A warehouse operator wants a small mobile robot that fetches one tote at a time from the lowest rack level and brings it to a picker. It follows floor codes. The operator runs and repairs its own fleet, so covers, wheels, fuses and battery must be quick to reach, and the battery must come out with the lifting gear in place. Robots charge unattended.

Racks and picking stations hold each tote on a tongue 200 mm wide, 30 mm deep and 450 mm long, its top 800 mm above the floor. The tongue supports the middle of the tote from one short end; the space below and beside it is open. The robot must take the tote off and put it back without help.

The hall is dry and heated, with cardboard dust and people on foot. ISO 3691-4 applies.

The maker has an ordinary machine-building shop for machining, sheet metal, welding, coating and assembly. Its regular suppliers offer castings, forgings, extrusions, mouldings, rubber, springs, gears and circuit boards.

| Item | Target or limit |
|---|---|
| Yearly volume | 1,000 |
| Payload | 30 kg in the tote |
| Tote | 600 x 400 x 280 mm, 2.6 kg |
| Tote underside while travelling | 500 mm at most |
| Time to raise the tote | 4 s at most |
| Turning circle, with tote | 850 mm at most |
| Travel speed | 2.5 m/s or more |
| Service stop | 2 m/s² |
| Floor steps | 4 mm |
| Running time per charge | 5 h at normal duty |
| Mass without tote | 65 kg at most |
| Selling price | about 12,000 euros |

# The design

**What the tongue and the aisle ask for**

The tote travels below 500 mm but changes hands at 800 mm, so the robot needs a lift. I set the seat at 442 mm, with 400 mm of stroke. The lift carries 30 kg of goods, the 2.6 kg tote and about 12 kg of platform and scissor: 45 kg, or 440 N. The loaded robot weighs about 88 kg, so a stop at 2 m/s² needs 176 N at the floor.

**1. Turn about the middle**

Two driven wheels stand at mid-length, 450 mm apart, and the robot turns by their difference in speed. With the axle 150 mm further back, the front stop would sweep 2 x (343 + 150) = 986 mm, which is too much.

The widest sweep is then at the tray's rear corners, over their safety edges. Square corners would sweep 883 mm. A 140 mm radius brings this to 771 mm.

**2. Keep the drive wheels pressed down**

Two casters and two rigid wheels would rock on an uneven floor. The drive wheels are therefore sprung, with 5 mm of travel each way.

- A plain arm on the same pillar would let traction change the wheel's load. At peak, 19 N m / 0.075 m = 253 N acts 56 mm below the pivot and 122 mm from it. That moves 116 N on or off the wheel.
- Each wheel carrier hangs instead on a parallelogram with 60 mm links, which takes the torque into the chassis.
- The two lower links are one milled aluminium beam. The wheels rise together, and the body cannot roll on its springs.
- Each spring gives 9.1 N/mm x (74 - 55) mm = 173 N. With the carrier and drive, about 218 N reaches each tread.

The casters stand 60 mm off the centre line, diagonally opposite. This leaves room for the computer beside one and the main fuse beside the other.

**3. Fold 400 mm of stroke into 152 mm**

The lift deck is at 210 mm and the top plate at 362 mm.

- A telescopic column would need at least four sections, with only 19 mm of overlap at each joint.
- A single scissor stage with 340 mm arms cannot reach: it would need a sine of (59 + 400) / 340 = 1.35.
- Two stages reach it, opening from 10° to 50°.

A ball screw pulls the lower rear ends forward on two profile rails. The pull is 2 x 440 N / tan 10° = 5.0 kN, or about 5.7 kN with pivot friction, an estimate. Starting at 5° would save 59 mm of height but double the pull. The screw is held at its front end, so lifting loads it in tension.

**4. One servo frame for three drives**

All three drives use a 60 mm, 400 W servo of 1.27 N m, which gives one frame to buy and stock.

| Drive | Needed | Available |
|---|---|---|
| Lift | 5.7 kN x 5 mm / (2π x 0.9) = 5.0 N m at the screw; through 5:1 at 90%, 1.1 N m | 1.27 N m rated |
| Lift brake | 5.0 kN x 5 mm x 0.9 / 2π / 5 = 0.7 N m | 1.5 N m |
| Wheels | 176 N at the floor | 2 x 9.6 N m / 0.075 m = 256 N rated |

The lift's 5:1 is a 7:1 gearbox followed by 42 and 30 teeth. The gear pair also puts the servo beside the screw, where the closed scissor leaves room. The wheel gearboxes are 8:1, with output flanges on their own bearings, so the hub bolts straight on.

**5. A fork round the tongue, and a stop that stays low**

A closed tray could not pass the tongue. Two tines, 280 mm apart inside, leave 40 mm on each side of it. Posts of 66 mm put the seat 75 mm above the top plate. Less the tongue and 3 mm screw heads, 42 mm remain for approach and lifting.

The front stop stands on a mast on the scanner's hood and does not rise. In travel it holds the tote. At 800 mm the front is open, so the tongue can enter. Rubber strips then hold the tote by friction.

**6. One scanner, and slow reversing**

A safety scanner is among the dearest bought parts, so the price aim decides for one, facing forward. It stands upside down on the lift deck, with its head hanging through, and looks over the front ledge. Pressure-sensitive edges line the front and rear of the base and the outer rim of the tray.

Reverse and docking are held to 0.1 m/s. A stop then takes 2 mm to trip the edge, 2 mm of reaction and 2.5 mm of braking, 6.5 mm of the bumper's 8 mm; its force curve must still show that it yields that far. Backing off a 450 mm tongue takes 4.5 s.

**7. Materials and processes at 1,000 a year**

- **Plates, scissor arms, clamps and sheet brackets:** laser-cut, with no tooling to pay off. Eight scissor arms share one outline in S355. The lift plates and tines are aluminium, at a third of steel's weight.
- **Carriers, beam, crossbar and bearing blocks:** milled aluminium, with related seats made in one set-up or one jig. Left and right carriers would need two casting dies.
- **Covers:** PC-ABS mouldings drawn along the robot, the skirts vertically, with side holes drilled afterwards. This keeps slides out of the tools.
- **Pivots:** hardened, ground sleeves in PTFE-lined bushes, which need no grease.
- **Bought:** servos, gearboxes, screw, rails, bearings, casters, battery, drivers, computer, safety controller, scanner, safety edges and bellows. The bellows keeps dust from the sides off the screw and rails; the open slots in the top plate still need filters.

**8. Power and cables**

The battery holds 51.8 V x 12 Ah = 622 Wh. A diode keeps it from feeding the rear charging contacts. Two spiral cables inside the bellows serve the tote sensors and tray edges. Each cover has a blind-mate plug that connects as the cover slides on.

**Making the robot go together**

1. Fit casters, drivers, contactors and camera to the base plate.
2. Build both wheel drives on the swing beam, bolt the axle down and add its springs.
3. Add the posts and electronics tray.
4. Build the screw, rails, scanner and scissor on the lift deck. Add the bellows and battery cradle.
5. Lower the lift onto two pillars and two standoffs, and fix it from above with four M8 screws.
6. Fit the top plate, tines, hood and mast.
7. Slide in the battery and fit the charging contacts.
8. Fit the skirts, plug in their bumpers, then slide on the covers.

**Getting back in**

- Fuses, boards and plugs: one cover off.
- Battery: rear cover, two bracket screws and two battery screws. It slides out at the back, with the lift in place.
- Wheel with tread: three screws.
- Lift gears: bellows unclamped.

**Check against the brief**

| Target | Verdict |
|---|---|
| 1,000 a year | Not shown: the processes suit it, but the machining hours must be added up |
| 30 kg payload | Met on torque: 1.1 of 1.27 N m at the worst point, fully closed; strength under off-centre loads to be calculated, then tested |
| Tote size | Met, 3 mm clear at each guide |
| Tongue at 800 mm | Met with the seat at 820 mm: 20 mm of air above the tongue, 22 mm below. At the full 842 mm the plate's screw heads would touch it |
| Underside in travel, 500 mm | Met, 442 mm |
| Raise in 4 s | To be tested: 115 mm at 50 mm/s is 2.3 s, plus ramps |
| Turning circle, 850 mm | Met, 771 mm |
| 2.5 m/s | Met, 375 rpm on 150 mm wheels gives 2.9 m/s |
| Stop at 2 m/s² | To be tested: loaded, it needs a grip of 176 / 436 = 0.40, or 0.42 if the robot weighs 60 kg. If a dusty floor gives less, the springs must be stronger |
| 4 mm steps | To be tested: 5 mm of wheel travel covers them, but the 50 mm casters must also climb the edge |
| 5 h | To be tested: at a mean of 110 W a new, fully used battery gives 5.7 h, so 5 h takes 88% of its capacity. An aged one will fall short: a larger battery or a replacement age must be settled |
| 65 kg | Not shown: 55 kg is an estimate; a full sum of pieces, still to be made, may come nearer 60 kg |
| Floor codes | To be tested at 2.5 m/s: the camera sees 150 mm of floor |
| Unattended charging | To be tested: the rear contacts take 12 A from a dock, which is not in the model yet |
| ISO 3691-4 | To be tested, once the risk assessment and performance levels are worked out |
| 12,000 euros | Not costed; served by one scanner, one servo frame, laser-cut parts and moulds without slides |

**Trade-offs that stay open**

- The diagonal casters bring the nearest tipping line to about 125 mm from the centre, at their worst swivel. With a raised load and a centre of gravity near 550 mm, a 2 m/s² stop uses about 90 mm of that. Speed with the lift raised is therefore limited to 0.3 m/s, and tipping must be worked out with off-centre goods and tested before release.
- Payload goes onto the casters, not the drive wheels, so grip does not grow with load.
- If the servo drives the platform down onto its rests, about 11 kN reaches the screw's bearing cap. I estimate 150 to 270 MPa there, against a yield of 355 MPa.
- That cap seats on both the bearings and the block, so some will need a shim. The model has none yet: add it, or make the seat shallower so that the cap touches only the bearings.

design.py (build123d, millimetres) builds the pieces and their assembly, and ends with product, the parts list, where each made piece names the folder of its shop programs. Its other words: bodies: what moves as one, the first standing still; joins: how the copies of a body hold; joints: a tree, each at 0 in the pose drawn; stops: copies that meet at the end of a range; loops: pins that close a linkage; couples: gears, screws, belts and cables; rolls: how it runs on the floor; springs: their two ends; cables: drawn only; order: each copy with the way it comes from, and how far; show: about six seconds of the product at work; along: threaded on before the wire is fixed; slings: cloth or cord fast to two bodies; carries: the load of its use; yearly: how many are made in a year; spec: the ratings, loads, sizes and flows of such a product; drives: what moves each axis; tools: tool points with their payload. Part 1 of 4:

FILE: design.py
"""Tote-carrying warehouse robot: two sprung drive wheels, a two-stage scissor lift in a bellows, a forked tray."""
import functools
import math

from build123d import *
from build123d import SkipClean


# ---- Covers (drawn facing +y; the front ones are turned round)
BODY_R, BODY_HALF, WALL = 275, 246, 3
DRAFT, CROWN = 0.7, 2  # degrees; the top falls away toward both ends
SHUT_OFF = 3.5  # degrees of lean on hidden edges where the mould's halves shut on each other
ROOT_R, BACK_R = WALL / 2, 3.5  # inside corners between walls, and the back of a recess's corner
SPLIT = 1.5  # half the seam between the two shells
SKIRT_Z, SHELL_Z, LEDGE_Z, SHELL_TOP = 25, 56, 137, 196
SIDE_BLEND, EDGE_R, TOP_FLANGE = 30, 8, 20
BROW_Y, BROW_TOP_R, BROW_FOOT_R = -418, 573, 587  # the set-back wall above the front ledge
ARCH_R = 80
PANEL_HALF, PANEL_TOP = 213, 122
TONGUE_HALF, TONGUE_Z = 80, 42
PANEL_EARS, EAR_Z, EAR_HALF, EAR_T = (-165, -85, 85, 165), 127, 5, 2.5
RECESS_Z, BUTTON_Z = (68, 110), 90
SIDE_RECESS, SIDE_ANGLE, SIDE_FLOOR = (107, 200), 35, 258
MID_RECESS_HALF, MID_FLOOR = 63, 262
STOP_OFFSET, RING_OFFSET, PORT_OFFSETS, SOCKET_OFFSET = 12, -33, (-33, -11), 18  # along the recess floors, outward
MID_BUTTONS = (45, 15, -15, -45)
REAR_RECESS = (129, 189)
DOCK_HALF, DOCK_FLOOR, DOCK_Z, DOCK_SCREW_X = 40, 259, 91, 33
LAMP_Z, LAMP_HALF, LAMP_H = 125, 36, 5
LENS_HALF, LENS_H, FRONT_LENS_Z, REAR_LENS_Z = 64, 12, 52, 151
LIGHT_BOARD_Y, LIGHT_SCREW_X = 253, 74
FRONT_VENTS, FRONT_VENT_Z = ((82, 122), (138, 177), (194, 230)), (172, 179)
REAR_VENTS, REAR_VENT_Z = ((42, 78), (93, 129), (144, 180)), (168, 175)
VENT_H = 3.5
SCANNER_NOTCH, NOTCH_Z = 61, 144
COVER_POST, COVER_SCREW_Z = (233.7, 90), 68
PANEL_POST, PANEL_POST_X, PANEL_POST_Y, PANEL_POST_HOLES = (16, 30, 66), 182, 168, (-9, 9)  # their pins carry the front cover's nose
PLUG_Y, PLUG_SCREW_X, REAR_PLUG_Z = 253, 36, 174  # each cover plugs itself in as it slides home
PLUG_NOSE, PLUG_PINS, PLUG_PIN_D = (50, 8), [(-29, 0), (29, 0)], 4  # two rows of 16 contacts at 3 mm pitch, between guide pins
SOCKET_BODY, SOCKET_DROP, SOCKET_SCREW = (66, 11), 12, (39, 23)
SKIRT_SCREW_R, SKIRT_SCREW_ANGLES, SKIRT_FLOOR_Y = 258, (-52, -35, 5, 35, 52), 135
BUMPER_Z, BUMPER_SWEEPS = 35, (122, 112)
BUMPER_LEAD_ANGLE, BUMPER_LEAD_D, BUMPER_PLUG = 44, 11, (10, 24)  # the hole behind each edge passes its M8 plug

# ---- Chassis
BASE_Z, BASE_T, BASE_R, BASE_HALF = 28, 4, 268, 241
DECK = BASE_Z + BASE_T
CASTER_R, CASTER_ANGLE, CASTER_H, CASTER_D, TRAIL = 216, 16, 66, 50, 14
CASTER_CLEAR = 44  # radius that a caster sweeps
CASTER_HOLES = [(x, y) for x in (-22.5, 22.5) for y in (-20, 20)]
BRIDGE_HALF, BRIDGE_FOOT, BRIDGE_W, CLINCH_HOLE = 47, 75, 58, 8.7
BRIDGE_HOLES = [(x, y) for x in (-66, 66) for y in (-16, 16)]
STANDOFFS, STANDOFF_D = [(-166, -92), (166, -92)], 20

# ---- Wheel drives (x is measured from the robot's middle)
WHEEL_D, AXLE_Z, RIM_X, RIM_W, RIM_D = 150, 75, 208, 34, 134
DISC_D, DISC_BOSS_D, DISC_PCD, HUB_PCD = 131, 99, 114, 50
RIM_BORE, RIM_FLANGE = 122, (106, 12)
TREAD_KEYS, TREAD_KEY = (8, 22), (4, 2)  # grooves in the rim that the tread fills
HUB_D, HUB_BORE, HUB_FLOOR, HUB_FACE_X = 62, 41, 8, 244
# Each wheel carrier hangs on a parallelogram, so that drive and brake torque go into the chassis and leave the wheel's load alone.
# The two lower links are one beam: the wheels rise together, and the body can't roll on its springs.
CARRIER_X, CARRIER_T, CARRIER_R, CARRIER_POCKET = 182, 22, 49, (88, 8)
LINK_L, PILLAR_Y, BEAM_Z, LINK_Z, SWING_RANGE = 60, 122, 56, 112, 4.8
CARRIER_PIN_Y = PILLAR_Y - LINK_L
BEAM_ARM, BEAM_H, BEAM_WEB, PILLAR_W, PILLAR_HOLES = 26, 34, 16, 36, (-11, 11)
SWING_PIN_D, SWING_BUSH_D, SWING_PILOT_D = 20, 23, 14
SWING_BUSH_L, SWING_FLANGE_D, SWING_FLANGE_T = 21.5, 30, 1.5  # ISO 3547 flanged bush
SPRING_X, SPRING_Y, TAIL_H = CARRIER_X + CARRIER_T / 2, -80, 20
SPRING_D, SPRING_WIRE, SPRING_FITTED, SPRING_FREE, SPRING_COILS = 22, 2.6, 55, 74, 7
SPRING_Z, POST_L, BUMP_L = AXLE_Z + TAIL_H / 2, 86, 28
CAP_L = SPRING_Z + SPRING_FITTED - DECK - POST_L
FLANGE_D, FLANGE_PILOT, FLANGE_PCD, FLANGE_BACK = 86, 64, 79, 46  # 64 mm flange gearbox
OUTPUT_D, OUTPUT_PILOT, OUTPUT_PCD, OUTPUT_L = 40, 20, 31.5, 20  # ISO 9409-1 output flange: a pin and seven M5 on a 45 degree grid
HUB_DOWEL, HUB_DOWEL_SEAT, OUTPUT_PIN_HOLE = (5, 14), 4.98, (5.01, 7)  # pressed through the hub's floor, a slip fit in the flange's 5 H7 hole
GEAR_X = CARRIER_X + CARRIER_POCKET[1]
HUB_X = GEAR_X + OUTPUT_L
FRAME, GEAR_L, MOTOR_L = 60, 50, 118  # 60 mm servo frame
MOTOR_PLUG, ENCODER_PLUG = -49, -104  # along the servo
GEAR_PILOT, GEAR_PCD, MOTOR_PCD, SHAFT_D, SHAFT_L = 40, 52, 70, 14, 32  # 60 mm planetary gearbox face
WHEEL_RATIO, LIFT_RATIO = 8, 7

# ---- Electrics
BATTERY, BATTERY_Y, BATTERY_Z, BATTERY_PLAY = (220, 165, 84), 127, 82, 1  # it slides out at the back
BATTERY_SCREWS, BATTERY_PLUG = [(-47, 68), (58, 68)], ((-104, -56), (50, 68), 12)
CRADLE_T, CRADLE_HALF, CRADLE_HOLES = 2, 134, [(x, y) for x in (-126, 126) for y in (-65, 65)]
DRIVER, DRIVER_AT = (100, 90, 32), ((-88, -95), (88, -95))
DRIVER_HOLES = [(-42, -40), (42, 40)]
COMPUTER, COMPUTER_AT, COMPUTER_HOLES = (104, 54, 30), (82, -188), [(-47, 0), (47, 0)]
CONTACTOR_AT, CONTACTOR_HOLES = ((-40, 140), (-98, 140), (18, 140)), [(-23, 0), (23, 0)]
FUSE_AT, FUSE_HOLES = (-70, 228), [(-26, 0), (26, 0)]
CONTROL_FUSE_AT, CONTROL_FUSE_HOLES, CONTROL_FUSES = (-150, 176), [(0, -19), (0, 19)], {"precharge": 14, "control": 0, "dock": -14}
DIODE_AT, DIODE_HOLES, DIODE_STUD = (88, 135), [(-15, 0), (15, 0)], (7.5, 6.3)  # SOT-227; the base plate cools it
BUMPER_SOCKET, BUMPER_SOCKET_AT, BUMPER_SOCKET_HOLES = (30, 16, 14), ((-157, -166), (157, 166)), [(-11, 0), (11, 0)]  # near the rim
RESISTOR_AT, RESISTOR_HOLES = (0, -112), [(-29, 0), (29, 0)]
SPEAKER_AT, SPEAKER_HOLES = (-3, -160), [(-23, 0), (23, 0)]
RING_D, RING_BORE, RING_HOLES = 100, 78, [(-56, 0), (56, 0)]  # the camera sees 150 mm of floor through it
CAMERA_TOP, CAMERA_LEG_Y = 106, -54
CAMERA_HOLES, CAMERA_FEET = [(x, y) for x in (-14, 14) for y in (-14, 14)], [(x, CAMERA_LEG_Y - 21) for x in (-10, 10)]
SHELF, SHELF_Y, SPACER_L = (302, 98, 3), -95, 80
SHELF_HOLES = [(x, y) for x in (-145, 145) for y in (-40, 40)]
SAFETY, SAFETY_HOLES = (60, 96, 45), [(0, -43), (0, 43)]
BOARD_Z, BOARD_T, BOARD_POST_D = DECK + SPACER_L + 8, 1.6, 4.2
POWER_BOARD, POWER_X, CONTROL_BOARD, CONTROL_X = (104, 88), -86, (90, 70), 83
# Plugs: JST series, pins, the place of pin 1, and the turn. Only plugs of one pin-out are alike, so no lead fits a wrong one
PLUG_PITCH = {"VH": 3.96, "XH": 2.5, "PH": 2, "ZH": 1.5}
POWER_PLUGS = {
    "fuses": ("VH", 4, -38, 36, 0), "charger": ("VH", 3, -38, -36, 0), "switch": ("VH", 2, -22, -36, 0),
    "safety": ("XH", 5, 46, 24, -90), "24 V": ("XH", 4, 12, 37, 0), "supply": ("XH", 3, 29, 37, 0), "drivers": ("XH", 2, 21, -36, 0),
    "control": ("PH", 3, 46, 4, -90), "charge coil": ("PH", 2, 34, -36, 0),
}
CONTROL_PLUGS = {
    "lights": ("XH", 6, 18.7, -29, 0), "supply": ("XH", 3, -32, 29, 0),
    "CAN": ("PH", 6, 39, 15, -90), "limit": ("PH", 5, -32.5, -29, 0), "buttons": ("PH", 4, -18, -29, 0), "power": ("PH", 3, -1, -29, 0),
    "debug": ("ZH", 4, 10, 29, 0), "computer": ("ZH", 3, 39, -1, -90), "mirror": ("ZH", 2, -39, -6, -90),
}
LIGHT_BOARD, LIGHT_PLUG_X = (156, 14), 66
DOCK_BLOCK, CONTACT, CONTACT_PITCH = (80, 38, 15), (44, 12, 5), 19
DOCK_T, SLEEVE_D, LUG_D, LUG_T, LUG_GAP = 4, 6, 9, 1, 4  # the gap is air between a live lug and the frame
DOCK_BACK = DOCK_FLOOR - WALL - DOCK_BLOCK[2]
DOCK_BOLTS, DOCK_HANGERS, DOCK_BAR = [(x, y) for x in (-31, 31) for y in (-11, 11)], (-9, 9), (92, 16)

# ---- Lift
PLATE_R, PLATE_HALF, PLATE_Z, PLATE_T = 282, 248, 202, 8
LIFT_Z = PLATE_Z + PLATE_T
ARM_L, ARM_W, ARM_BELLY, ARM_T, CLOSED, STROKE = 340, 30, 36, 6, 10, 400
PIN_H, FIXED_Y, INNER_X = 17, -152, 136
OUTER_X = INNER_X + ARM_T + 1
SPAN, RISE = ARM_L * math.cos(math.radians(CLOSED)), ARM_L * math.sin(math.radians(CLOSED))
PIN_Z, SLIDER_Y = LIFT_Z + PIN_H, FIXED_Y + SPAN
OVERRUN = 5  # the lift's way from the top of its working stroke to the buffers
TRAVEL, END_TRAVEL = (SPAN - math.sqrt(ARM_L**2 - (RISE + lift / 2) ** 2) for lift in (STROKE, STROKE + OVERRUN))
TOP_Z, TOP_T, TOP_FRONT, TOP_BLEND = PIN_Z + 2 * RISE + PIN_H, 5, -199, 60
PIVOT_D, BUSH_D, PILOT_D, PILOT_DEPTH, STUD_HOLE, ROLLER_SPACER = 18, 20, 12, 6, 8.1, 5
FLANGE_T, WASHER_T, END_PLAY, SLEEVE_HEAD = 1, 1.5, 0.4, 3  # a pivot's stack: bush flange, arm, washer, play, head
TIE_D = 20
DOWEL_D, DOWEL_SEAT, DOWEL_HOLE = 6, 5.98, 6.1  # pressed into the blocks, a slip fit in the plate
BRACKET_T, BRACKET_SCREWS, BRACKET_DOWELS = 20, (16, 40), (-8, 28)  # two dowels keep a foot bracket square to its arm
FOOT_BRACKET_X = OUTER_X - FLANGE_T - BRACKET_T / 2
HEAD_RAIL_X, HEAD_EYE_T, HEAD_WAIST = 120, 15, 7
ROLLER_D, CHANNEL, CHANNEL_Y, CHANNEL_BACK = 19, (21, 148, 32), 124, 10
CHANNEL_SCREWS, CHANNEL_DOWEL = (-60, 0, 60), 30
RAIL_X, RAIL_Y, RAIL_L, RAIL_HOLES, CARRIAGE_H = 95, 126, 190, (-90, -30, 30, 90), 24  # size 15 profile rail
RAIL_W, RAIL_SEAT = 15, (20, 204, 1)  # each rail lies against the inner shoulder of a milled seat
RAIL_Z = LIFT_Z - RAIL_SEAT[2]
CARRIAGE_HOLES = [(x, y) for x in (-13, 13) for y in (-13, 13)]
CROSSBAR_W, CROSSBAR_TOP = 40, 23
HUMP_TOP, HUMP_X, HUMP_R = 37, (20, 60), 20  # the crossbar rises over the nut's bore: its top, the ends of its flanks and their blends
CARRIAGE_BACK, CROSSBAR_LIP_X = 8, 66  # the carriages sit back under the crossbar's two lips, clear of the lift servo at the stops
SCREW_LEAD, NUT_D, NUT_PCD, NUT_ANGLES = 5, 28, 38, (0, 45, 135, 180, 225, 315)  # DIN 69051 nut, 16 x 5
THRUST_Y, THRUST_T, THRUST_WALL, THRUST_SIDES = -140, 44, 12, (-88, -21, 38)  # one block holds the screw's bearings and the gearbox
THRUST_PASSAGE, THRUST_RELIEF, BELLY = 20, (26, 1.5), (15, 6, 26)
HEAD_BEARING, TAIL_BEARING = (12, 32, 10), (10, 26, 8)  # two 7201 back to back and a floating 6000
THRUST_SCREWS, THRUST_DOWELS = [(-26.5, 6), (30, 6), (-13, 36), (30, 36)], [(-81, 6), (13, 36)]
# The cap bears the servo's peak, 11 kN along the screw, should it drive the platform down onto its rests.
CAP_T, CAP_SCREWS = 8, [(s * x, y) for s in (-1, 1) for x, y in ((15.5, 15.5), (19.5, -10))]
NOSE_KEY, NOSE_KEYWAY_TO = (4, 14), 7.8  # DIN 6885
TAIL_Y, TAIL, TAIL_SCREW_X, TAIL_DOWEL_X = 222, (76, 34, 14), 30, 20
MODULE, SCREW_TEETH, MOTOR_TEETH, GEAR_FACE, BACKLASH = 1.5, 30, 42, 12, 0.06
SCREW_HUB, MOTOR_HUB, SHAFT_COLLAR = (20, CAP_T + 1, 0), (24, 17, 0), 4  # across, behind and before the teeth
GEAR_CENTRES, LIFT_MOTOR_Y, LIFT_MOTOR_Z = MODULE * (SCREW_TEETH + MOTOR_TEETH) / 2, THRUST_Y + THRUST_WALL, 241
LIFT_MOTOR_X = -math.sqrt(GEAR_CENTRES**2 - (LIFT_MOTOR_Z - PIN_Z) ** 2)
BUFFER, REST_D, RESTS = (20, 8), 12, [(-178, -55), (178, -55)]  # the closed platform lies on these
REST_L = TOP_Z - LIFT_Z - BUFFER[1]
STOP_BLOCK, STOP_X, STOP_DOWEL, STOP_HOLES = (20, 30, 52), 124, 10, (24, 44)  # one at each end of the crossbar; lengths from the buffer's seat
STOP_BUFFER_H, STOP_TOE = 20, (8.5, 6)  # the crossbar lands on the toes once the buffers have given 2 mm
STOP_Y = SLIDER_Y - END_TRAVEL - CROSSBAR_W / 2 - BUFFER[1]
# Two switches sense the crossbar's last 2 mm with the lift down; the third lies between the working stroke and the buffers.
LIMIT_X, LIMIT_DOWN, LIMIT_UP = 54, round(SLIDER_Y + CROSSBAR_W / 2 - 2), round(SLIDER_Y - (TRAVEL + END_TRAVEL) / 2 - CROSSBAR_W / 2)
LIMITS = [(LIMIT_X, LIMIT_DOWN), (LIMIT_X, LIMIT_UP), (-LIMIT_X, LIMIT_DOWN)]
LIMIT_Z, LIMIT_L = LIFT_Z + 1.5, 22  # 1.5 under the crossbar, set by the thread and its nut
LIFT_GROMMET, GROMMET_D = (40, -40), (28, 14)
SPIRAL_X, SPIRAL_Y, SPIRAL_BEND, SPIRAL_R, SPIRAL_TURNS = 200, -97, 15, 15, 21  # a spiral cable rises to each tine
SPIRAL_HOLE, SPIRAL_SOCKET = 16.2, (14, 22)  # M12 sockets: the barrel's length, and the height with a plug on
SCANNER_LEAD, SCANNER_LEAD_Z = (96, -222.5), 92  # its cables leave the hood's side and go down beside it
FOLDS, FOLD_DEPTH, FOLD_NECK, CLOTH, CLAMP_T = 28, 17, 6, 0.6, 3
GRILLE_X, GRILLE_Y, GRILLE_SLOTS, SIGHT_X, SIGHT_Y = 10, -64, 11, 146, 82

# ---- Tray, scanner and tote
SEAT_Z, TRAY_T, TRAY_HALF, TRAY_FRONT, TRAY_REAR, TRAY_CORNER = 442, 8, 247, -233, 351, 140
TINE_END = 48  # the two tines curve toward each other at the back, and stop short of the middle
GRIP_T, GRIP_X, GRIP_Y, GRIP_R = 1, (146, 170), (-215, 205), 4  # rubber strips under the tote
TRAY_TOP = SEAT_Z - GRIP_T
TRAY_Z = TRAY_TOP - TRAY_T
EDGE, EDGE_INSET, EDGE_TAB, BACKING_T = (15, 9), 6, (12, 2), 6  # a bar clamps each safety edge by its tab and backs it
FORK_HALF, FORK_END = 140, 250
POSTS, POST = [(s * x, y) for x, y in ((185, -148), (192, 133)) for s in (-1, 1)], (20, 30)
POST_H = TRAY_Z - TOP_Z - TOP_T
TOTE, TOTE_Y, TOTE_PLAY = (400, 600, 280), 4, 3  # Euro tote
GUIDE, GUIDE_HOLES = (44, 56, 16), (9, 31)
SIDE_GUIDE_Y, REAR_GUIDE_X = (-196, 1), 92
TOTE_SENSOR, SENSOR_HOLES = (200, 82), [(0, -14), (0, 14)]
TINE_HOLES = [(222, y + v) for y in (-125, 87) for v in (0, 27)]
SCANNER_LAMPS = [(x, z) for x in (-9, 0, 9) for z in (29, 45)]
SCANNER_Y, SCANNER_HOLES = -231, [(x, y) for x in (-35, 35) for y in (-22, 22)]
HOOD_HALF, HOOD_FOOT, HOOD_H, HOOD_Y, HOOD_DEPTH, HOOD_T = 63, 87, 123, -266, 63, 3
HOOD_RADII, FACE_T = (3, 13, 13, 3), 2
MAST_PLATE = (88, 56, 5)
HOOD_HOLES = [(x, y) for x in (-78, 78) for y in (14, 50)]
MAST, MAST_HOLES, STOP_ARM = (34, 24), (-9, 9), (18, 20)
STOP_ARM_HOLES = (-6, 6)
BAFFLE_Y, BAFFLE_H, BAFFLE_HOLES = -155, 64, [(-42, -171), (42, -171)]
BAFFLE_CLIPS, CLIP_T = [(-46, 150), (46, 150)], 6

LEAD_IN, KEY_W, KEYWAY_TO = 0.5, 5, 9.3  # DIN 6885 keyway in a 14 mm bore
PANEL_HOLE = 22.3  # IEC 60947-5-1
PITCH = {3: 0.5, 4: 0.7, 5: 0.8, 6: 1, 8: 1.25, 10: 1.5, 12: 1.75}
CLEAR = {3: 3.4, 4: 4.5, 5: 5.5, 6: 6.6, 8: 9, 10: 11}
UP, DOWN, RIGHT, LEFT, BACK, FORWARD = (0, 0, 1), (0, 0, -1), (1, 0, 0), (-1, 0, 0), (0, 1, 0), (0, -1, 0)
SIDES = (-1, 1)
CUT = Mode.SUBTRACT


# ---- Features that many pieces share
def at(origin, z=UP, x=None):
    """A place: its origin, where its z points, and where its x points."""
    return Location(Plane(origin, x_dir=x or (BACK if abs(z[0]) > 0.99 else RIGHT), z_dir=z))


def level(z, points, way=UP, about=(0, 0)):
    return [at((about[0] + x, about[1] + y, z), way) for x, y in points]


def circle_of(pcd, count, start=0):
    return [polar(pcd / 2, start + 360 * k / count) for k in range(count)]


def polar(r, angle):
    return r * math.cos(math.radians(angle)), r * math.sin(math.radians(angle))


def corners(size, inset):
    return [(sx * (size[0] / 2 - inset), sy * (size[1] / 2 - inset)) for sx in SIDES for sy in SIDES]


def block(x, y, z, mode=Mode.ADD):
    with Locations((sum(x) / 2, sum(y) / 2, sum(z) / 2)):
        Box(abs(x[1] - x[0]), abs(y[1] - y[0]), abs(z[1] - z[0]), mode=mode)


def rod(d, z0, z1, places=((0, 0),), mode=Mode.ADD):
    with Locations(*places), Locations((0, 0, (z0 + z1) / 2)):
        Cylinder(d / 2, abs(z1 - z0), mode=mode)


def drilled(d, depth, places):
    rod(d, 0, -depth, places, CUT)


def tapped(m, depth, places):
    """A blind thread, with its core hole three pitches deeper."""
    drilled(m, depth, places)
    drilled(round(m - PITCH[m] + 0.001, 1), depth + 3 * PITCH[m], places)


def countersunk(m, depth, places):
    with Locations(*places):
        CounterSinkHole(CLEAR[m] / 2, 1.12 * m, depth, 90)


def bored(d, depth, where, through=False):
    """A seat with a lead-in chamfer at its mouth, and at its far end if it goes through."""
    r = d / 2
    far = [(r, LEAD_IN - depth), (r + LEAD_IN, -depth)] if through else [(r, -depth)]
    section = outline([(0, 0), (r + LEAD_IN, 0), (r, -LEAD_IN), *far, (0, -depth)], plane=Plane(where * Rot(90, 0, 0)))
    revolve(section, Axis(where), mode=CUT)


def pivot_seat(pilot, m, depth, where):
    """A seat for a pivot sleeve's pilot, and the thread for its screw."""
    bored(pilot, PILOT_DEPTH, where)
    drilled(m, depth, [where])


def outline(points, radius=0, plane=Plane.XY):
    """A polygon; a point's third number is its own corner radius."""
    with BuildSketch(plane) as sketch:
        with BuildLine():
            Polyline(*[p[:2] for p in points], close=True)
        make_face()
        for p in points:
            if r := (p[2] if len(p) > 2 else radius):
                fillet(sketch.vertices().sort_by_distance((*p[:2], 0))[0], r)
    return sketch.sketch


def rounded(x, y, radius, plane=Plane.XY):
    return outline([(x[0], y[0]), (x[1], y[0]), (x[1], y[1]), (x[0], y[1])], radius, plane)


def turned(profile, mode=Mode.ADD):
    revolve(outline(profile, plane=Plane.XZ), Axis.Z, mode=mode)


def folded(path, t, width, radii=None):
    """Bent sheet: path is one face of it in x and z, the metal lies to its left, width runs along y. Inner radii are t unless given."""
    points = [Vector(p) for p in path]
    ways = [(b - a).normalized() for a, b in zip(points, points[1:])]
    lefts = [Vector(-w.Y, w.X) * t for w in ways]
    bends = [(r, t * (a.cross(b).Z > 0)) for a, b, r in zip(ways, ways[1:], radii or [t] * len(ways))]
    near = [(p.X, p.Y, r) for p, r in zip(points, [0, *(r + outer for r, outer in bends), 0])]
    shifts = [lefts[0], *(a + b for a, b in zip(lefts, lefts[1:])), lefts[-1]]
    far = [((p + s).X, (p + s).Y, r) for p, s, r in zip(points, shifts, [0, *(r + t - outer for r, outer in bends), 0])]
    extrude(outline(near + far[::-1], plane=Plane.XZ), width / 2, both=True)


def ring(bore, outside, width):
    with BuildPart() as part:
        rod(outside, 0, width)
        rod(bore, 0, width, mode=CUT)
    return part.part


def mirrored(shape, plane):
    with BuildPart() as part:
        mirror(shape, plane)
    return part.part


def bar(d, length, m, depth):
    """Round bar, faced and tapped at both ends."""
    with BuildPart() as part:
        rod(d, 0, length)
        chamfer(part.edges().filter_by(GeomType.CIRCLE), 0.5)
        tapped(m, depth, [at((0, 0, length)), at((0, 0, 0), DOWN)])
    return part.part


# ---- Covers
def plan(inset, z, start=-10, lean=DRAFT, about=0):
    """Half of the body's outline: a round end between two flats that lean in for draft, or by another lean about the place y = about."""
    with BuildSketch(Plane.XY.offset(z)) as sketch:
        Circle(BODY_R - inset)
        half = BODY_HALF - inset - about * math.tan(math.radians(DRAFT))
        side = [(half - (y - about) * math.tan(math.radians(lean)), y) for y in (start, 300)]
        Polygon(*side, *[(-x, y) for x, y in side[::-1]], align=None, mode=Mode.INTERSECT)
        fillet(sketch.vertices().filter_by(lambda v: v.Y > 100 and abs(v.X) > 100), SIDE_BLEND - inset)
    return sketch.sketch


@functools.cache
def hull(front, inset=0.0, bottom=SHELL_Z):
    """A shell's outer body, or with an inset the room inside it."""
    fall = lambda r: (r + BROW_Y) * math.tan(math.radians(CROWN)) + inset
    top = [(250, SHELL_TOP - fall(250)), (720, SHELL_TOP - fall(720))]
    if front:
        lean = inset * 0.8
        top[1:] = [(BROW_TOP_R - lean - inset / 2, SHELL_TOP - fall(BROW_TOP_R), 11 - inset), (BROW_FOOT_R - lean, LEDGE_Z + 1 - inset, 13 + inset), (720, LEDGE_Z - 1 - inset)]
    with BuildPart() as part:
        revolve(outline([(250, -100), *top, (720, -100)], plane=Plane((0, BROW_Y, 0), x_dir=RIGHT, z_dir=FORWARD)), Axis((0, BROW_Y, 0), UP), 180)
        extrude(plan(inset, bottom, -10 if inset else SPLIT), 400, mode=Mode.INTERSECT)
        upright = lambda f: abs(f.normal_at().Z) < 1e-4 and f.bounding_box().size.Y > 1
        sides = [e for f in part.faces().filter_by(upright) for e in f.edges()]
        fillet([e for e in sides if e.bounding_box().min.Z > LEDGE_Z - 10 and sum(e.is_same(o) for o in sides) == 1 and e.bounding_box().size.Y > 0.01], EDGE_R - inset)
    return part.part


def facing(y):
    return Plane((0, y, 0), x_dir=RIGHT, z_dir=FORWARD)


def window(x, z, radius, inner=120):
    extrude(rounded(x, z, radius, facing(300)), 300 - inner, dir=FORWARD, mode=CUT)


def floor_at(angle, distance, along=0, z=BUTTON_Z):
    """A place on a recess's flat floor, angle degrees round from the middle; its z points outward, its y up."""
    return Rot(0, 0, -angle) * at((along, distance, z), BACK, LEFT)


@functools.cache
def recess(x, angle, floor, grow=0.0):
    """A drafted pocket with a flat floor; grown by the wall it is the pocket's back."""
    mouth = math.sqrt(BODY_R**2 - ((x[0] + x[1]) / 2) ** 2)
    taper = lambda y: grow + (y - mouth) * math.tan(math.radians(2))
    with BuildPart() as part:
        loft([rounded((x[0] - taper(y), x[1] + taper(y)), (RECESS_Z[0] - taper(y), RECESS_Z[1] + taper(y)), 4 + taper(y), facing(y)) for y in (mouth - 70, mouth + 60)], ruled=True)
        bottom = Plane(floor_at(angle, floor - grow))
        split(bisect_by=bottom)
        fillet(part.faces().filter_by(bottom).sort_by(Axis.Y)[0].edges(), ROOT_R + (BACK_R - ROOT_R) * grow / WALL)
        if grow:
            rod(2 * BODY_R - WALL / 2, 0, 300, mode=Mode.INTERSECT)
    return part.part


def recesses(pockets):
    """Sinks pockets into the round wall, and rounds the root of each on the inside."""
    for pocket in pockets:
        add(recess(*pocket, WALL))
        fillet(edges(Select.NEW), ROOT_R)
        add(recess(*pocket), mode=CUT)


def bosses(places, length, depth=8.5):
    """Drafted bosses for 2.9 mm tapping screws; each place is a boss's free end, looking away from the wall."""
    with Locations(*places):
        Cone(3.3 + length * 0.02, 3.3, length, align=(Align.CENTER, Align.CENTER, Align.MAX))
    rod(2 * BODY_R, 0, 300, mode=Mode.INTERSECT)
    drilled(2.3, depth, places)


def light_bosses(z):
    return [at((s * LIGHT_SCREW_X, LIGHT_BOARD_Y, z), FORWARD) for s in SIDES]


def plug_bosses(z):
    bosses([at((s * PLUG_SCREW_X, PLUG_Y, z), FORWARD) for s in SIDES], math.sqrt((BODY_R - WALL) ** 2 - (PLUG_SCREW_X - 4) ** 2) - PLUG_Y + 0.2)


def ear_y(x):
    return round(math.sqrt((BODY_R - WALL) ** 2 - (abs(x) + 4) ** 2) - 6)


def ear_section(x, reach, z):
    """An ear widens from its tab toward the panel's wall."""
    half = EAR_HALF + (reach + EAR_T) * math.tan(math.radians(SHUT_OFF))
    return rounded((x - half, x + half), z, 0, facing(ear_y(x) + reach))


def wheel_arch():
    rod(2 * ARCH_R, -300, 300, [at((0, 0, AXLE_Z), RIGHT)], CUT)


@functools.cache
def top_opening(front):
    with BuildPart() as part:
        extrude(plan(TOP_FLANGE, SHELL_TOP - 18, lean=SHUT_OFF), 80)
        if front:
            rod(2 * (BROW_TOP_R - TOP_FLANGE), 0, 400, [(0, BROW_Y)], Mode.INTERSECT)
    return part.part


def shell(front, vents, rows):
    add(hull(front))
    add(hull(front, WALL, 0), mode=CUT)
    add(top_opening(front), mode=CUT)
    wheel_arch()
    slots = [rounded(sorted((s * a, s * b)), (z - VENT_H / 2, z + VENT_H / 2), 1.5, facing(300)) for a, b in vents for z in rows for s in SIDES]
    extrude([slot.face() for slot in slots], 205, dir=FORWARD, mode=CUT)
    drilled(CLEAR[4], 8, cover_screws())


def cover_screws():
    x = BODY_HALF - COVER_POST[1] * math.tan(math.radians(DRAFT))
    return [at((s * (x + 0.06), COVER_POST[1], COVER_SCREW_Z), (s, 0, 0)) for s in SIDES]


def make_front_shell():
    with BuildPart() as part:
        shell(True, FRONT_VENTS, FRONT_VENT_Z)
        window((-PANEL_HALF - 0.9, PANEL_HALF + 0.9), (0, PANEL_TOP + 0.4), 4)
        window((-SCANNER_NOTCH, SCANNER_NOTCH), (NOTCH_Z, 250), 6)
        for x in PANEL_EARS:
            bosses([at((x, ear_y(x), EAR_Z), FORWARD)], math.sqrt((BODY_R - WALL) ** 2 - (abs(x) - 4) ** 2) - ear_y(x) + 0.2, 7.6)
        plug_bosses(EAR_Z)
    return part.part


REAR_RECESSES = [(REAR_RECESS, SIDE_ANGLE, SIDE_FLOOR), ((-DOCK_HALF, DOCK_HALF), 0, DOCK_FLOOR)]
PANEL_RECESSES = [(SIDE_RECESS, SIDE_ANGLE, SIDE_FLOOR), ((-SIDE_RECESS[1], -SIDE_RECESS[0]), -SIDE_ANGLE, SIDE_FLOOR), ((-MID_RECESS_HALF, MID_RECESS_HALF), 0, MID_FLOOR)]
REAR_STOP = floor_at(SIDE_ANGLE, SIDE_FLOOR, 6)
FRONT_STOP, RING_BUTTON = (floor_at(SIDE_ANGLE, SIDE_FLOOR, k) for k in (STOP_OFFSET, RING_OFFSET))
PORTS, SOCKET = [floor_at(-SIDE_ANGLE, SIDE_FLOOR, -k) for k in PORT_OFFSETS], floor_at(-SIDE_ANGLE, SIDE_FLOOR, -SOCKET_OFFSET)
BUTTONS = [floor_at(0, MID_FLOOR, x) for x in MID_BUTTONS]
DOCK_SCREWS = [floor_at(0, DOCK_FLOOR, s * DOCK_SCREW_X, DOCK_Z) for s in SIDES]


def lens_slot(z):
    window((-LENS_HALF - 0.2, LENS_HALF + 0.2), (z - LENS_H / 2 - 0.2, z + LENS_H / 2 + 0.2), 2.2, LIGHT_BOARD_Y)


def banded(part, heights):
    """The same solid with its tall faces divided into bands, which keeps the narrow bars between the vents true."""
    with SkipClean():
        for z in heights:
            upper, lower = (part.split(Plane.XY.offset(z), keep) for keep in (Keep.TOP, Keep.BOTTOM))
            part = Part(Compound(upper.solids()).fuse(*lower.solids()).solids())
    return part


def make_rear_shell():
    with BuildPart() as part:
        shell(False, REAR_VENTS, REAR_VENT_Z)
        recesses(REAR_RECESSES)
        window((-25, 25), (DOCK_Z - 17.5, DOCK_Z + 17.5), 2)
        window((-LAMP_HALF, LAMP_HALF), (LAMP_Z - LAMP_H / 2 - 0.1, LAMP_Z + LAMP_H / 2 + 0.1), 0)
        lens_slot(REAR_LENS_Z)
        bosses(light_bosses(REAR_LENS_Z) + light_bosses(LAMP_Z), 10.3)
        plug_bosses(REAR_PLUG_Z)
        drilled(PANEL_HOLE, WALL, [REAR_STOP])
        drilled(CLEAR[4], WALL, DOCK_SCREWS)
    return banded(part.part, (LEDGE_Z + 3, sum(REAR_VENT_Z) / 2))


def make_front_panel():
    with BuildPart() as part:
        turned([(BODY_R - WALL, 0), (BODY_R, 0), (BODY_R, 200), (BODY_R - WALL, 200)])
        half = [(TONGUE_HALF, TONGUE_Z, 2), (TONGUE_HALF, SHELL_Z), (PANEL_HALF, SHELL_Z), (PANEL_HALF, PANEL_TOP, 3.6)]
        extrude(outline(half + [(-x, *rest) for x, *rest in half[::-1]], plane=facing(300)), 200, dir=FORWARD, mode=Mode.INTERSECT)
        recesses(PANEL_RECESSES)
        sockets = [at((s * PANEL_POST_X, PANEL_POST_Y, BUTTON_Z), FORWARD) for s in SIDES]  # for the posts' pins
        with BuildPart():
            with Locations(*sockets):
                Cone(6.2, 5.8, 21, align=(Align.CENTER, Align.CENTER, Align.MAX))
                Cone(DOWEL_D / 2, DOWEL_D / 2 + 0.25, 21, align=(Align.CENTER, Align.CENTER, Align.MAX), mode=CUT)
                Cone(DOWEL_D / 2, DOWEL_D / 2 + 1, 1, align=(Align.CENTER, Align.CENTER, Align.MAX), mode=CUT)
            add([recess(*pocket, WALL / 2) for pocket in PANEL_RECESSES], mode=CUT)
        for x in PANEL_EARS:
            y = ear_y(x)
            loft([ear_section(x, reach, (PANEL_TOP - t, PANEL_TOP)) for reach, t in ((-EAR_T, EAR_T), (20, EAR_T + 0.3))], ruled=True)
            loft([ear_section(x, reach, (PANEL_TOP - 2, EAR_Z + 4.5)) for reach in (-EAR_T, 0)], ruled=True)
            drilled(3.2, 3, [at((x, y, EAR_Z), BACK)])
        lens_slot(FRONT_LENS_Z)
        bosses(light_bosses(FRONT_LENS_Z), 10.3)
        drilled(PANEL_HOLE, WALL, [FRONT_STOP, SOCKET])
        drilled(19.2, WALL, [RING_BUTTON])
        drilled(16.2, WALL, BUTTONS + PORTS)
    return part.part


SKIRT_ROOT_R = 1  # between floor and wall; more would sink the face outside
SKIRT_LEAN = (SHELL_Z - SKIRT_Z) * math.tan(math.radians(DRAFT))
SKIRT_HOLES = [polar(SKIRT_SCREW_R, 90 - a) for a in SKIRT_SCREW_ANGLES]
BUMPER_LEAD = floor_at(BUMPER_LEAD_ANGLE, BODY_R + 0.3, 0, BUMPER_Z)


def skirt(notched):
    with BuildPart() as part:
        loft([plan(-SKIRT_LEAN, SKIRT_Z), plan(0, SHELL_Z)], ruled=True)
        room = loft([plan(WALL, BASE_Z), plan(WALL - SKIRT_LEAN, SHELL_Z)], ruled=True, mode=Mode.PRIVATE)
        nose, flanks = (room.split(facing(SKIRT_FLOOR_Y), keep) for keep in (Keep.BOTTOM, Keep.TOP))
        add([nose.fillet(SKIRT_ROOT_R, nose.edges().group_by(Axis.Z)[0].sort_by(Axis.Y)[-1:]), flanks], mode=CUT)
        extrude(plan(26, SKIRT_Z), WALL, mode=CUT)
        wheel_arch()
        block((-300, 300), (-20, 50), (0, 100), CUT)
        block((-300, 300), (0, 300), (SHELL_Z - 0.6, 100), CUT)  # seam
        extrude(plan(WALL, SKIRT_Z) & rounded((-300, 300), (0, SKIRT_FLOOR_Y), 0, Plane.XY.offset(SKIRT_Z)).face(), WALL, mode=CUT)
        rod(2 * CASTER_CLEAR, SKIRT_Z, BASE_Z, [polar(CASTER_R, 90 - CASTER_ANGLE)], CUT)
        drilled(5.4, WALL, level(BASE_Z, SKIRT_HOLES))  # room for the moulding's scatter
        drilled(BUMPER_LEAD_D, WALL + 2, [BUMPER_LEAD * Pos(0, 0, 1)])
        if notched:
            half = [(TONGUE_HALF + 0.5, TONGUE_Z - 0.6, 2), (TONGUE_HALF + 1, SHELL_Z + 1)]
            extrude(outline(half + [(-x, *rest) for x, *rest in half[::-1]], plane=facing(300)), 60, dir=FORWARD, mode=CUT)
    return part.part


def make_front_skirt():
    return skirt(True)


def make_rear_skirt():
    return skirt(False)


def make_light_lens():
    with BuildPart() as part:
        for r0, r1, grow in ((BODY_R - WALL, BODY_R, 0), (BODY_R - WALL - 1.2, BODY_R - WALL, 2)):
            with BuildPart():
                turned([(r0, -20), (r1, -20), (r1, 20), (r0, 20)])
                extrude(rounded((-LENS_HALF - grow, LENS_HALF + grow), (-LENS_H / 2 - grow, LENS_H / 2 + grow), 2 + grow, facing(300)), 100, dir=FORWARD, mode=Mode.INTERSECT)
    return part.part


def make_charge_lens():
    with BuildPart() as part:
        turned([(BODY_R - 6, 0), (BODY_R, 0), (BODY_R, LAMP_H), (BODY_R - 6, LAMP_H)])
        block((0.1 - LAMP_HALF, LAMP_HALF - 0.1), (0, 300), (0, LAMP_H), Mode.INTERSECT)
    return part.part


def bumper_edge(angle):
    seat = lambda z: BODY_R + SKIRT_LEAN * (SHELL_Z - z) / (SHELL_Z - SKIRT_Z)
    low, high = BUMPER_Z - 6, BUMPER_Z + 6
    with BuildPart() as part:
        section = outline([(seat(low), low), (BODY_R + 8, low + 1, 4), (BODY_R + 8, high - 1, 4), (seat(high), high)], plane=Plane.XZ.rotated((0, 0, 90 - angle / 2)))
        revolve(section, Axis.Z, angle)
    return part.part


def make_cover_post():
    with BuildPart() as part:
        block((-8, 8), (-8, 8), (0, 46))
        tapped(5, 10, [at((0, 0, 0), DOWN)])
        drilled(4, 16, [at((8, 0, COVER_SCREW_Z - DECK), RIGHT)])
    return part.part


def make_panel_post():
    w, d, h = PANEL_POST
    with BuildPart() as part:
        block((-w / 2, w / 2), (-d / 2, d / 2), (0, h))
        tapped(5, 12, level(0, [(0, y) for y in PANEL_POST_HOLES], DOWN))
        drilled(DOWEL_SEAT, 10, [at((0, -d / 2, BUTTON_Z - DECK), FORWARD)])
    return part.part


# ---- Chassis
CASTERS = [Rot(0, 0, turn - CASTER_ANGLE) * Pos(0, CASTER_R, 0) for turn in (180, 0)]
BRIDGE_FEET = [tuple((caster * Pos(x, y)).position)[:2] for caster in CASTERS for x, y in BRIDGE_HOLES]
SKIRT_FEET = [(s * x, s * y) for s in SIDES for x, y in SKIRT_HOLES]
COVER_FEET = [(sx * COVER_POST[0], sy * COVER_POST[1]) for sx in SIDES for sy in SIDES]
PANEL_POSTS = [(s * PANEL_POST_X, PANEL_POST[1] / 2 - PANEL_POST_Y) for s in SIDES]
PANEL_FEET = [(x, y + v) for x, y in PANEL_POSTS for v in PANEL_POST_HOLES]
PILLARS, SPRING_FEET = ([(s * SPRING_X, y) for s in SIDES] for y in (PILLAR_Y, SPRING_Y))
PILLAR_FEET = [(x, y + v) for x, y in PILLARS for v in PILLAR_HOLES]
UNITS = [("Ring light", (0, 0), RING_HOLES), ("Wheel driver", DRIVER_AT[0], DRIVER_HOLES), ("Lift driver", DRIVER_AT[1], DRIVER_HOLES), ("Computer", COMPUTER_AT, COMPUTER_HOLES)]
UNITS += [("Contactor", point, CONTACTOR_HOLES) for point in CONTACTOR_AT] + [("Fuse holder", FUSE_AT, FUSE_HOLES), ("Control fuse holder", CONTROL_FUSE_AT, CONTROL_FUSE_HOLES)]
UNITS += [("Brake resistor", RESISTOR_AT, RESISTOR_HOLES), ("Speaker", SPEAKER_AT, SPEAKER_HOLES), ("Charge diode", DIODE_AT, DIODE_HOLES)]
UNITS += [("Bumper socket", point, BUMPER_SOCKET_HOLES) for point in BUMPER_SOCKET_AT]
UNIT_FEET = [(ax + x, ay + y) for _, (ax, ay), holes in UNITS for x, y in holes]


def make_base_plate():
    with BuildPart() as part:
        with BuildSketch():
            Circle(BASE_R)
            Rectangle(2 * BASE_HALF, 600, mode=Mode.INTERSECT)
            with Locations(*CASTERS):
                Circle(CASTER_CLEAR, mode=CUT)
            Circle(RING_D / 2 + 0.4, mode=CUT)
        extrude(amount=BASE_T)
        well = [(300, -70, 0), (RIM_X - 3, -70), (RIM_X - 3, -42), (CARRIER_X - 3, -42), (CARRIER_X - 3, 70), (300, 70, 0)]
        for s in SIDES:
            extrude(outline([(s * x, *rest) for x, *rest in well], 6), BASE_T, dir=UP, mode=CUT)
        for d, points in ((4, SKIRT_FEET + UNIT_FEET + CAMERA_FEET), (CLEAR[8], STANDOFFS), (CLEAR[6], BRIDGE_FEET + PILLAR_FEET + SPRING_FEET), (DOWEL_HOLE, PILLARS), (CLEAR[5], COVER_FEET + PANEL_FEET)):
            drilled(d, BASE_T, level(BASE_T, points))
        drilled(4, BASE_T, level(BASE_T, SHELF_HOLES, about=(0, SHELF_Y)))
    return part.part


def hat(half, foot, height):
    """The underside of a hat section."""
    return [(-foot, 0), (-half, 0), (-half, height), (half, height), (half, 0), (foot, 0)]


BRIDGE_PATH = hat(BRIDGE_HALF, BRIDGE_FOOT, CASTER_H - DECK)


def make_caster_bridge():
    with BuildPart() as part:
        folded(BRIDGE_PATH, 3, BRIDGE_W)
        drilled(CLINCH_HOLE, 3, level(3, BRIDGE_HOLES) + level(CASTER_H - DECK + 3, CASTER_HOLES))
    return part.part


def make_caster_plate():
    with BuildPart() as part:
        extrude(rounded((-30, 30), (-27, 27), 5, Plane.XY.offset(CASTER_H - 3)), 3)
        rod(16, CASTER_H - 10, CASTER_H - 3)
        rod(24, CASTER_H - 12, CASTER_H - 10)
        drilled(CLEAR[6], 3, level(CASTER_H, CASTER_HOLES))
    return part.part

def make_caster_fork():
    with BuildPart() as part:
        rod(34, CASTER_H - 14, CASTER_H - 3.1)
        extrude(outline([(-14, CASTER_H - 13), (TRAIL - 8, 17, 4), (TRAIL + 8, 17, 4), (16, CASTER_H - 13)], plane=Plane.YZ), 3.5, both=True)
        rod(16.1, CASTER_H - 10, CASTER_H, mode=CUT)
        rod(24.1, CASTER_H - 12.1, CASTER_H - 9.9, mode=CUT)
        rod(8.1, -5, 5, [at((0, TRAIL, CASTER_D / 2), RIGHT)], CUT)
    return part.part


def make_caster_wheels():
    half = [(0, 14), (18, 14), (19, 16), (CASTER_D / 2, 16, 3), (CASTER_D / 2, 3.8, 1), (4, 3.8)]
    with BuildPart() as part:
        turned(half + [(r, -z, *rest) for r, z, *rest in half[::-1]])
    return part.part


def make_standoff():
    return bar(STANDOFF_D, PLATE_Z - DECK, 8, 18)


# ---- Wheel drives
GEAR_HOLES, MOTOR_HOLES = circle_of(GEAR_PCD, 4, 45), circle_of(MOTOR_PCD, 4, 45)
FLANGE_HOLES, (OUTPUT_PIN, *OUTPUT_HOLES) = circle_of(FLANGE_PCD, 8, 22.5), circle_of(OUTPUT_PCD, 8)
DISC_HOLES, HUB_HOLES = circle_of(DISC_PCD, 6, 52), circle_of(HUB_PCD, 3, 55)


def keyway(z0, z1, w=KEY_W, to=KEYWAY_TO):
    block((0, to), (-w / 2, w / 2), (z0, z1), CUT)


def key(z0, z1):
    """The key that comes fitted in a bought shaft, drawn as part of it"""
    block((0, KEYWAY_TO - 0.3), (0.01 - KEY_W / 2, KEY_W / 2 - 0.01), (z0, z1))


CARRIER_PINS = [(CARRIER_PIN_Y, z - AXLE_Z) for z in (BEAM_Z, LINK_Z)]


def make_left_wheel_carrier():
    (pin_x, low), (_, high) = CARRIER_PINS
    pocket, floor = CARRIER_POCKET
    with BuildPart() as part:
        with BuildSketch() as sketch:
            Circle(CARRIER_R)
            add(outline([(0, low - 16, 0), (pin_x + 15, low - 16), (pin_x + 15, CARRIER_R), (0, CARRIER_R, 0)], 12))
            with Locations(((SPRING_Y - 14) / 2, 0)):
                RectangleRounded(14 - SPRING_Y, TAIL_H, 3)
            fillet(sketch.vertices().filter_by(lambda v: abs(math.hypot(v.X, v.Y) - CARRIER_R) < 0.01 and 1 < abs(v.Y) < CARRIER_R - 1), 10)
        extrude(amount=CARRIER_T)
        rod(pocket, 0, floor, mode=CUT)
        bored(FLANGE_PILOT, CARRIER_T - floor, at((0, 0, floor), DOWN))
        drilled(4, CARRIER_T - floor, level(floor, FLANGE_HOLES, DOWN))
        pivot_seat(SWING_PILOT_D, 10, CARRIER_T, at((pin_x, low, 0), DOWN))
        pivot_seat(PILOT_D, 8, CARRIER_T, at((pin_x, high, 0), DOWN))
        drilled(12.5, TAIL_H, [at((SPRING_Y, TAIL_H / 2, CARRIER_T / 2), BACK)])
    return part.part


def make_right_wheel_carrier():
    return mirrored(make_left_wheel_carrier(), Plane.XY)


def make_swing_beam():
    outer, end, web = CARRIER_X - SWING_FLANGE_T - END_PLAY / 2, (LINK_L + BEAM_H) / 2, BEAM_WEB / 2
    half = [(outer - BEAM_ARM, -web, 6.5), (outer - BEAM_ARM, -end), (outer, -end), (outer, end), (outer - BEAM_ARM, end), (outer - BEAM_ARM, web, 6.5)]
    with BuildPart() as part:
        extrude(outline(half + [(-x, *rest) for x, *rest in half[::-1]], 2), BEAM_H / 2, both=True)
        for s in SIDES:
            for y in (-LINK_L / 2, LINK_L / 2):
                bored(SWING_BUSH_D, BEAM_ARM, at((s * outer, y, 0), (s, 0, 0)))
    return part.part


def make_torque_link():
    with BuildPart() as part:
        with BuildSketch():
            SlotCenterToCenter(LINK_L, ARM_W)
        extrude(amount=ARM_T)
        for s in SIDES:
            bored(BUSH_D, ARM_T, at((s * LINK_L / 2, 0, ARM_T)), through=True)
    return part.part


def make_pillar():
    height = PLATE_Z - DECK
    with BuildPart() as part:
        block((-PILLAR_W / 2, PILLAR_W / 2), (0, height), (0, CARRIER_T))
        pivot_seat(SWING_PILOT_D, 10, CARRIER_T, at((0, BEAM_Z - DECK, 0), DOWN))
        pivot_seat(PILOT_D, 8, CARRIER_T, at((0, LINK_Z - DECK, 0), DOWN))
        tapped(6, 14, [at((x, 0, CARRIER_T / 2), FORWARD) for x in PILLAR_HOLES])
        drilled(DOWEL_SEAT, 13, [at((0, 0, CARRIER_T / 2), FORWARD)])
        tapped(8, 18, [at((0, height, CARRIER_T / 2), BACK)])
    return part.part


def sleeve_profile(journal, pilot, m, flange, arm):
    """A pivot's pin, from its pilot to its head. Its screw pulls the shoulder at z = 0 onto the seat, and the arm keeps its play."""
    r, p, head, length = journal / 2 - 0.02, pilot / 2 - 0.01, journal / 2 + 4, flange + arm + WASHER_T + END_PLAY
    tip, bore = LEAD_IN - PILOT_DEPTH, m / 2 + 0.2
    return [(bore, tip), (p - 0.5, tip), (p, tip + 0.5), (p, 0), (r - 0.3, 0), (r, 0.3), (r, length), (head, length), (head, length + SLEEVE_HEAD), (bore, length + SLEEVE_HEAD)]


PIVOT_SLEEVE, SWING_SLEEVE = sleeve_profile(PIVOT_D, PILOT_D, 8, FLANGE_T, ARM_T), sleeve_profile(SWING_PIN_D, SWING_PILOT_D, 10, SWING_FLANGE_T, BEAM_ARM)


def make_pivot_pin():
    with BuildPart() as part:
        turned(PIVOT_SLEEVE)
    return part.part


def make_swing_pin():
    with BuildPart() as part:
        turned(SWING_SLEEVE)
    return part.part


def make_spring_post():
    return bar(10, POST_L, 6, 14)


def make_suspension_spring():
    return ring(SPRING_D - 2 * SPRING_WIRE, SPRING_D, SPRING_FITTED)


CAP_PROFILE = [(3.3, 0), (7.5, 0), (7.5, CAP_L), (12, CAP_L), (12, CAP_L + 3.5), (11.5, CAP_L + 4), (3.3, CAP_L + 4)]


def make_spring_cap():
    with BuildPart() as part:
        turned(CAP_PROFILE)
    return part.part


def tread_keys(mode):
    for z in TREAD_KEYS:
        revolve(rounded((RIM_D / 2 - TREAD_KEY[1], RIM_D / 2 + 1), (z, z + TREAD_KEY[0]), 0, Plane.XZ), Axis.Z, mode=mode)


def make_wheel_rim():
    bore, flange, step = RIM_BORE / 2, RIM_FLANGE[0] / 2, RIM_W - RIM_FLANGE[1]
    with BuildPart() as part:
        turned([(bore, 0), (RIM_D / 2, 0), (RIM_D / 2, RIM_W), (flange + LEAD_IN, RIM_W), (flange, RIM_W - LEAD_IN), (flange, step), (bore, step)])
        tread_keys(CUT)
        drilled(4, RIM_FLANGE[1], level(RIM_W, DISC_HOLES))
    return part.part


def make_tread():
    with BuildPart() as part:
        turned([(RIM_D / 2, 0), (WHEEL_D / 2 - 0.3, 0, 3), (WHEEL_D / 2, RIM_W / 2), (WHEEL_D / 2 - 0.3, RIM_W, 3), (RIM_D / 2, RIM_W)])
        tread_keys(Mode.ADD)
    return part.part


DISC_RECESS, DISC_SPIGOT, DISC_SOCKET = HUB_FACE_X - RIM_X - RIM_W, RIM_FLANGE[0] - 0.06, HUB_D + 0.06
HUB_L, HUB_PILOT = HUB_FACE_X - HUB_X, (OUTPUT_PILOT - 0.04, 3)


def make_wheel_disc():
    spigot, socket = DISC_SPIGOT / 2, DISC_SOCKET / 2
    with BuildPart() as part:
        turned([(0, DISC_RECESS), (socket, DISC_RECESS), (socket, -2.5), (spigot, -2.5), (spigot, 0), (DISC_D / 2, 0), (DISC_D / 2, 3), (DISC_D / 2 - 1, 4), (DISC_BOSS_D / 2, 4), (DISC_BOSS_D / 2 - 1, 6), (0, 6)])
        countersunk(4, 4, level(4, DISC_HOLES))
        countersunk(5, 4, level(6, HUB_HOLES))
    return part.part


def make_drive_hub():
    r, pilot, tip = HUB_D / 2, HUB_PILOT[0] / 2, -HUB_PILOT[1]
    with BuildPart() as part:
        turned([(0, tip), (pilot - LEAD_IN, tip), (pilot, tip + LEAD_IN), (pilot, 0), (r, 0), (r, HUB_L - LEAD_IN), (r - LEAD_IN, HUB_L), (HUB_BORE / 2, HUB_L), (HUB_BORE / 2, HUB_FLOOR), (0, HUB_FLOOR)])
        drilled(CLEAR[5], HUB_FLOOR, level(HUB_FLOOR, OUTPUT_HOLES))
        drilled(HUB_DOWEL_SEAT, HUB_FLOOR, level(HUB_FLOOR, [OUTPUT_PIN]))
        tapped(5, 14, level(HUB_L, HUB_HOLES))
    return part.part


def motor_adapter(length):
    """The square back of a gearbox, with the room for its input."""
    extrude(rounded((-FRAME / 2, FRAME / 2), (-FRAME / 2, FRAME / 2), 4, Plane.XY.offset(-length)), 16)
    rod(44.2, 24 - length, 42 - length, mode=CUT)
    rod(26.2, -length, 24 - length, mode=CUT)
    rod(50, -length, 3.5 - length, mode=CUT)
    drilled(5, 12, level(-length, MOTOR_HOLES, DOWN))


def make_flange_gearbox():
    with BuildPart() as part:
        rod(FRAME, 16 - FLANGE_BACK, OUTPUT_L - 6)
        rod(FLANGE_D, -4, 0)
        rod(FLANGE_PILOT - 0.03, 0, 7)
        motor_adapter(FLANGE_BACK)
        rod(OUTPUT_D + 0.1, 42 - FLANGE_BACK, OUTPUT_L, mode=CUT)
        drilled(CLEAR[4], 4, level(0, FLANGE_HOLES))
    return part.part


def make_flange_output():
    with BuildPart() as part:
        rod(44, 32 - FLANGE_BACK, 41.9 - FLANGE_BACK)
        rod(OUTPUT_D, 41.9 - FLANGE_BACK, OUTPUT_L)
        drilled(OUTPUT_PILOT, 4, [at((0, 0, OUTPUT_L))])
        drilled(5, 10, level(OUTPUT_L, OUTPUT_HOLES))
        bored(*OUTPUT_PIN_HOLE, at((*OUTPUT_PIN, OUTPUT_L)))
    return part.part


def make_gearbox():
    with BuildPart() as part:
        rod(FRAME, 16 - GEAR_L, 0)
        rod(GEAR_PILOT - 0.03, 0, 3)
        motor_adapter(GEAR_L)
        rod(17.1, -10, 3, mode=CUT)
        drilled(5, 11, level(0, GEAR_HOLES))
    return part.part


def make_gearbox_output():
    with BuildPart() as part:
        rod(44, -18, -8.1)
        rod(17, -8.1, SHAFT_COLLAR)
        rod(SHAFT_D - 0.02, SHAFT_COLLAR, SHAFT_L)
        key(13, SHAFT_L - 1)
        drilled(5, 12, [at((0, 0, SHAFT_L))])
    return part.part


def make_gearbox_input():
    with BuildPart() as part:
        rod(26, 4, 24)
        rod(30, 24.1, 31.9)
        rod(20, 24, 24.1)
        rod(SHAFT_D, 4, 28, mode=CUT)
        keyway(4, 23.5)
    return part.part


def make_servo():
    with BuildPart() as part:
        extrude(rounded((-30, 30), (-30, 30), 4, Plane.XY.offset(-7)), 7)
        edge = [(30, 12), (12, 30), (-12, 30), (-30, 12)]
        extrude(outline(edge + [(-x, -y) for x, y in edge], 2, Plane.XY.offset(-MOTOR_L)), MOTOR_L - 7)
        rod(49.97, 0, 3)
        for z in (MOTOR_PLUG, ENCODER_PLUG):
            block((-11, 11), (29, 42), (z - 10, z + 10))
        rod(14.1, -100, 3, mode=CUT)
        rod(30.6, -62, -16, mode=CUT)
        drilled(CLEAR[5], 7, level(0, MOTOR_HOLES))
    return part.part


def make_servo_rotor():
    with BuildPart() as part:
        rod(SHAFT_D, -99.9, 3.5)
        rod(SHAFT_D - 0.01, 3.5, 27)
        key(7, 23)
        rod(30, -61.9, -16.1)
    return part.part


# ---- Electrics
CRADLE_PATH = hat((BATTERY[0] + BATTERY_PLAY) / 2, CRADLE_HALF, PLATE_Z - BATTERY_Z)
CAMERA_PATH = [(CAMERA_LEG_Y - 30, 0), (CAMERA_LEG_Y, 0), (CAMERA_LEG_Y, CAMERA_TOP - DECK), (21, CAMERA_TOP - DECK)]
CONTACT_LUGS, CONTACT_SCREWS = ([(way * s * 14, s * CONTACT_PITCH / 2) for s in SIDES] for way in (1, -1))


def make_battery_cradle():  # it hangs upside down under the lift
    wall = CRADLE_PATH[3][0]
    with BuildPart() as part:
        folded(CRADLE_PATH, CRADLE_T, BATTERY[1])
        drilled(CLEAR[5], CRADLE_T, level(CRADLE_T, CRADLE_HOLES) + [at((wall + CRADLE_T, -y, PLATE_Z - BATTERY_Z - z), RIGHT) for y, z in BATTERY_SCREWS])
    return part.part


def make_battery():
    x, z, out = BATTERY_PLUG
    with BuildPart() as part:
        Box(*BATTERY, align=(Align.CENTER, Align.CENTER, Align.MIN))
        fillet(part.edges(), 4)
        block(x, (BATTERY[1] / 2, BATTERY[1] / 2 + out), z)
        drilled(5, 10, [at((BATTERY[0] / 2, *point), RIGHT) for point in BATTERY_SCREWS])
    return part.part


def unit(size, holes, flange):
    """A boxed unit on a 2 mm foot; flange is how far the foot stands out along x and y."""
    extrude(rounded((-size[0] / 2, size[0] / 2), (-size[1] / 2, size[1] / 2), 2), 2)
    extrude(rounded((flange[0] - size[0] / 2, size[0] / 2 - flange[0]), (flange[1] - size[1] / 2, size[1] / 2 - flange[1]), 2), size[2])
    drilled(CLEAR[4], 2, level(2, holes))


def make_driver():
    with BuildPart() as part:
        unit(DRIVER, DRIVER_HOLES, (0, 10))
        for x in (-32, 0, 32):
            block((x - 13, x + 13), (22, 33), (DRIVER[2], DRIVER[2] + 6))
            block((x - 10, x + 10), (-33, -26), (DRIVER[2], DRIVER[2] + 5))
    return part.part


def make_computer():
    with BuildPart() as part:
        unit(COMPUTER, COMPUTER_HOLES, (10, 0))
        for x in range(-35, 36, 7):
            block((x - 2, x + 2), (-30, 30), (COMPUTER[2] - 6, COMPUTER[2]), CUT)
    return part.part


def make_contactor():
    with BuildPart() as part:
        unit((56, 44, 38), CONTACTOR_HOLES, (10, 0))
        rod(8, 0, 8, [at((x, 22, 16), BACK) for x in (-9, 9)])
    return part.part


def make_fuse_holder():
    with BuildPart() as part:
        unit((62, 20, 16), FUSE_HOLES, (10, 0))
        rod(7, 16, 22, [(-13, 0), (13, 0)])
    return part.part


def make_control_fuse_holder():
    with BuildPart() as part:
        unit((44, 48, 24), CONTROL_FUSE_HOLES, (0, 10))
        rod(6, 24, 30, [(x, y) for x in CONTROL_FUSES.values() for y in (-9, 9)])
    return part.part
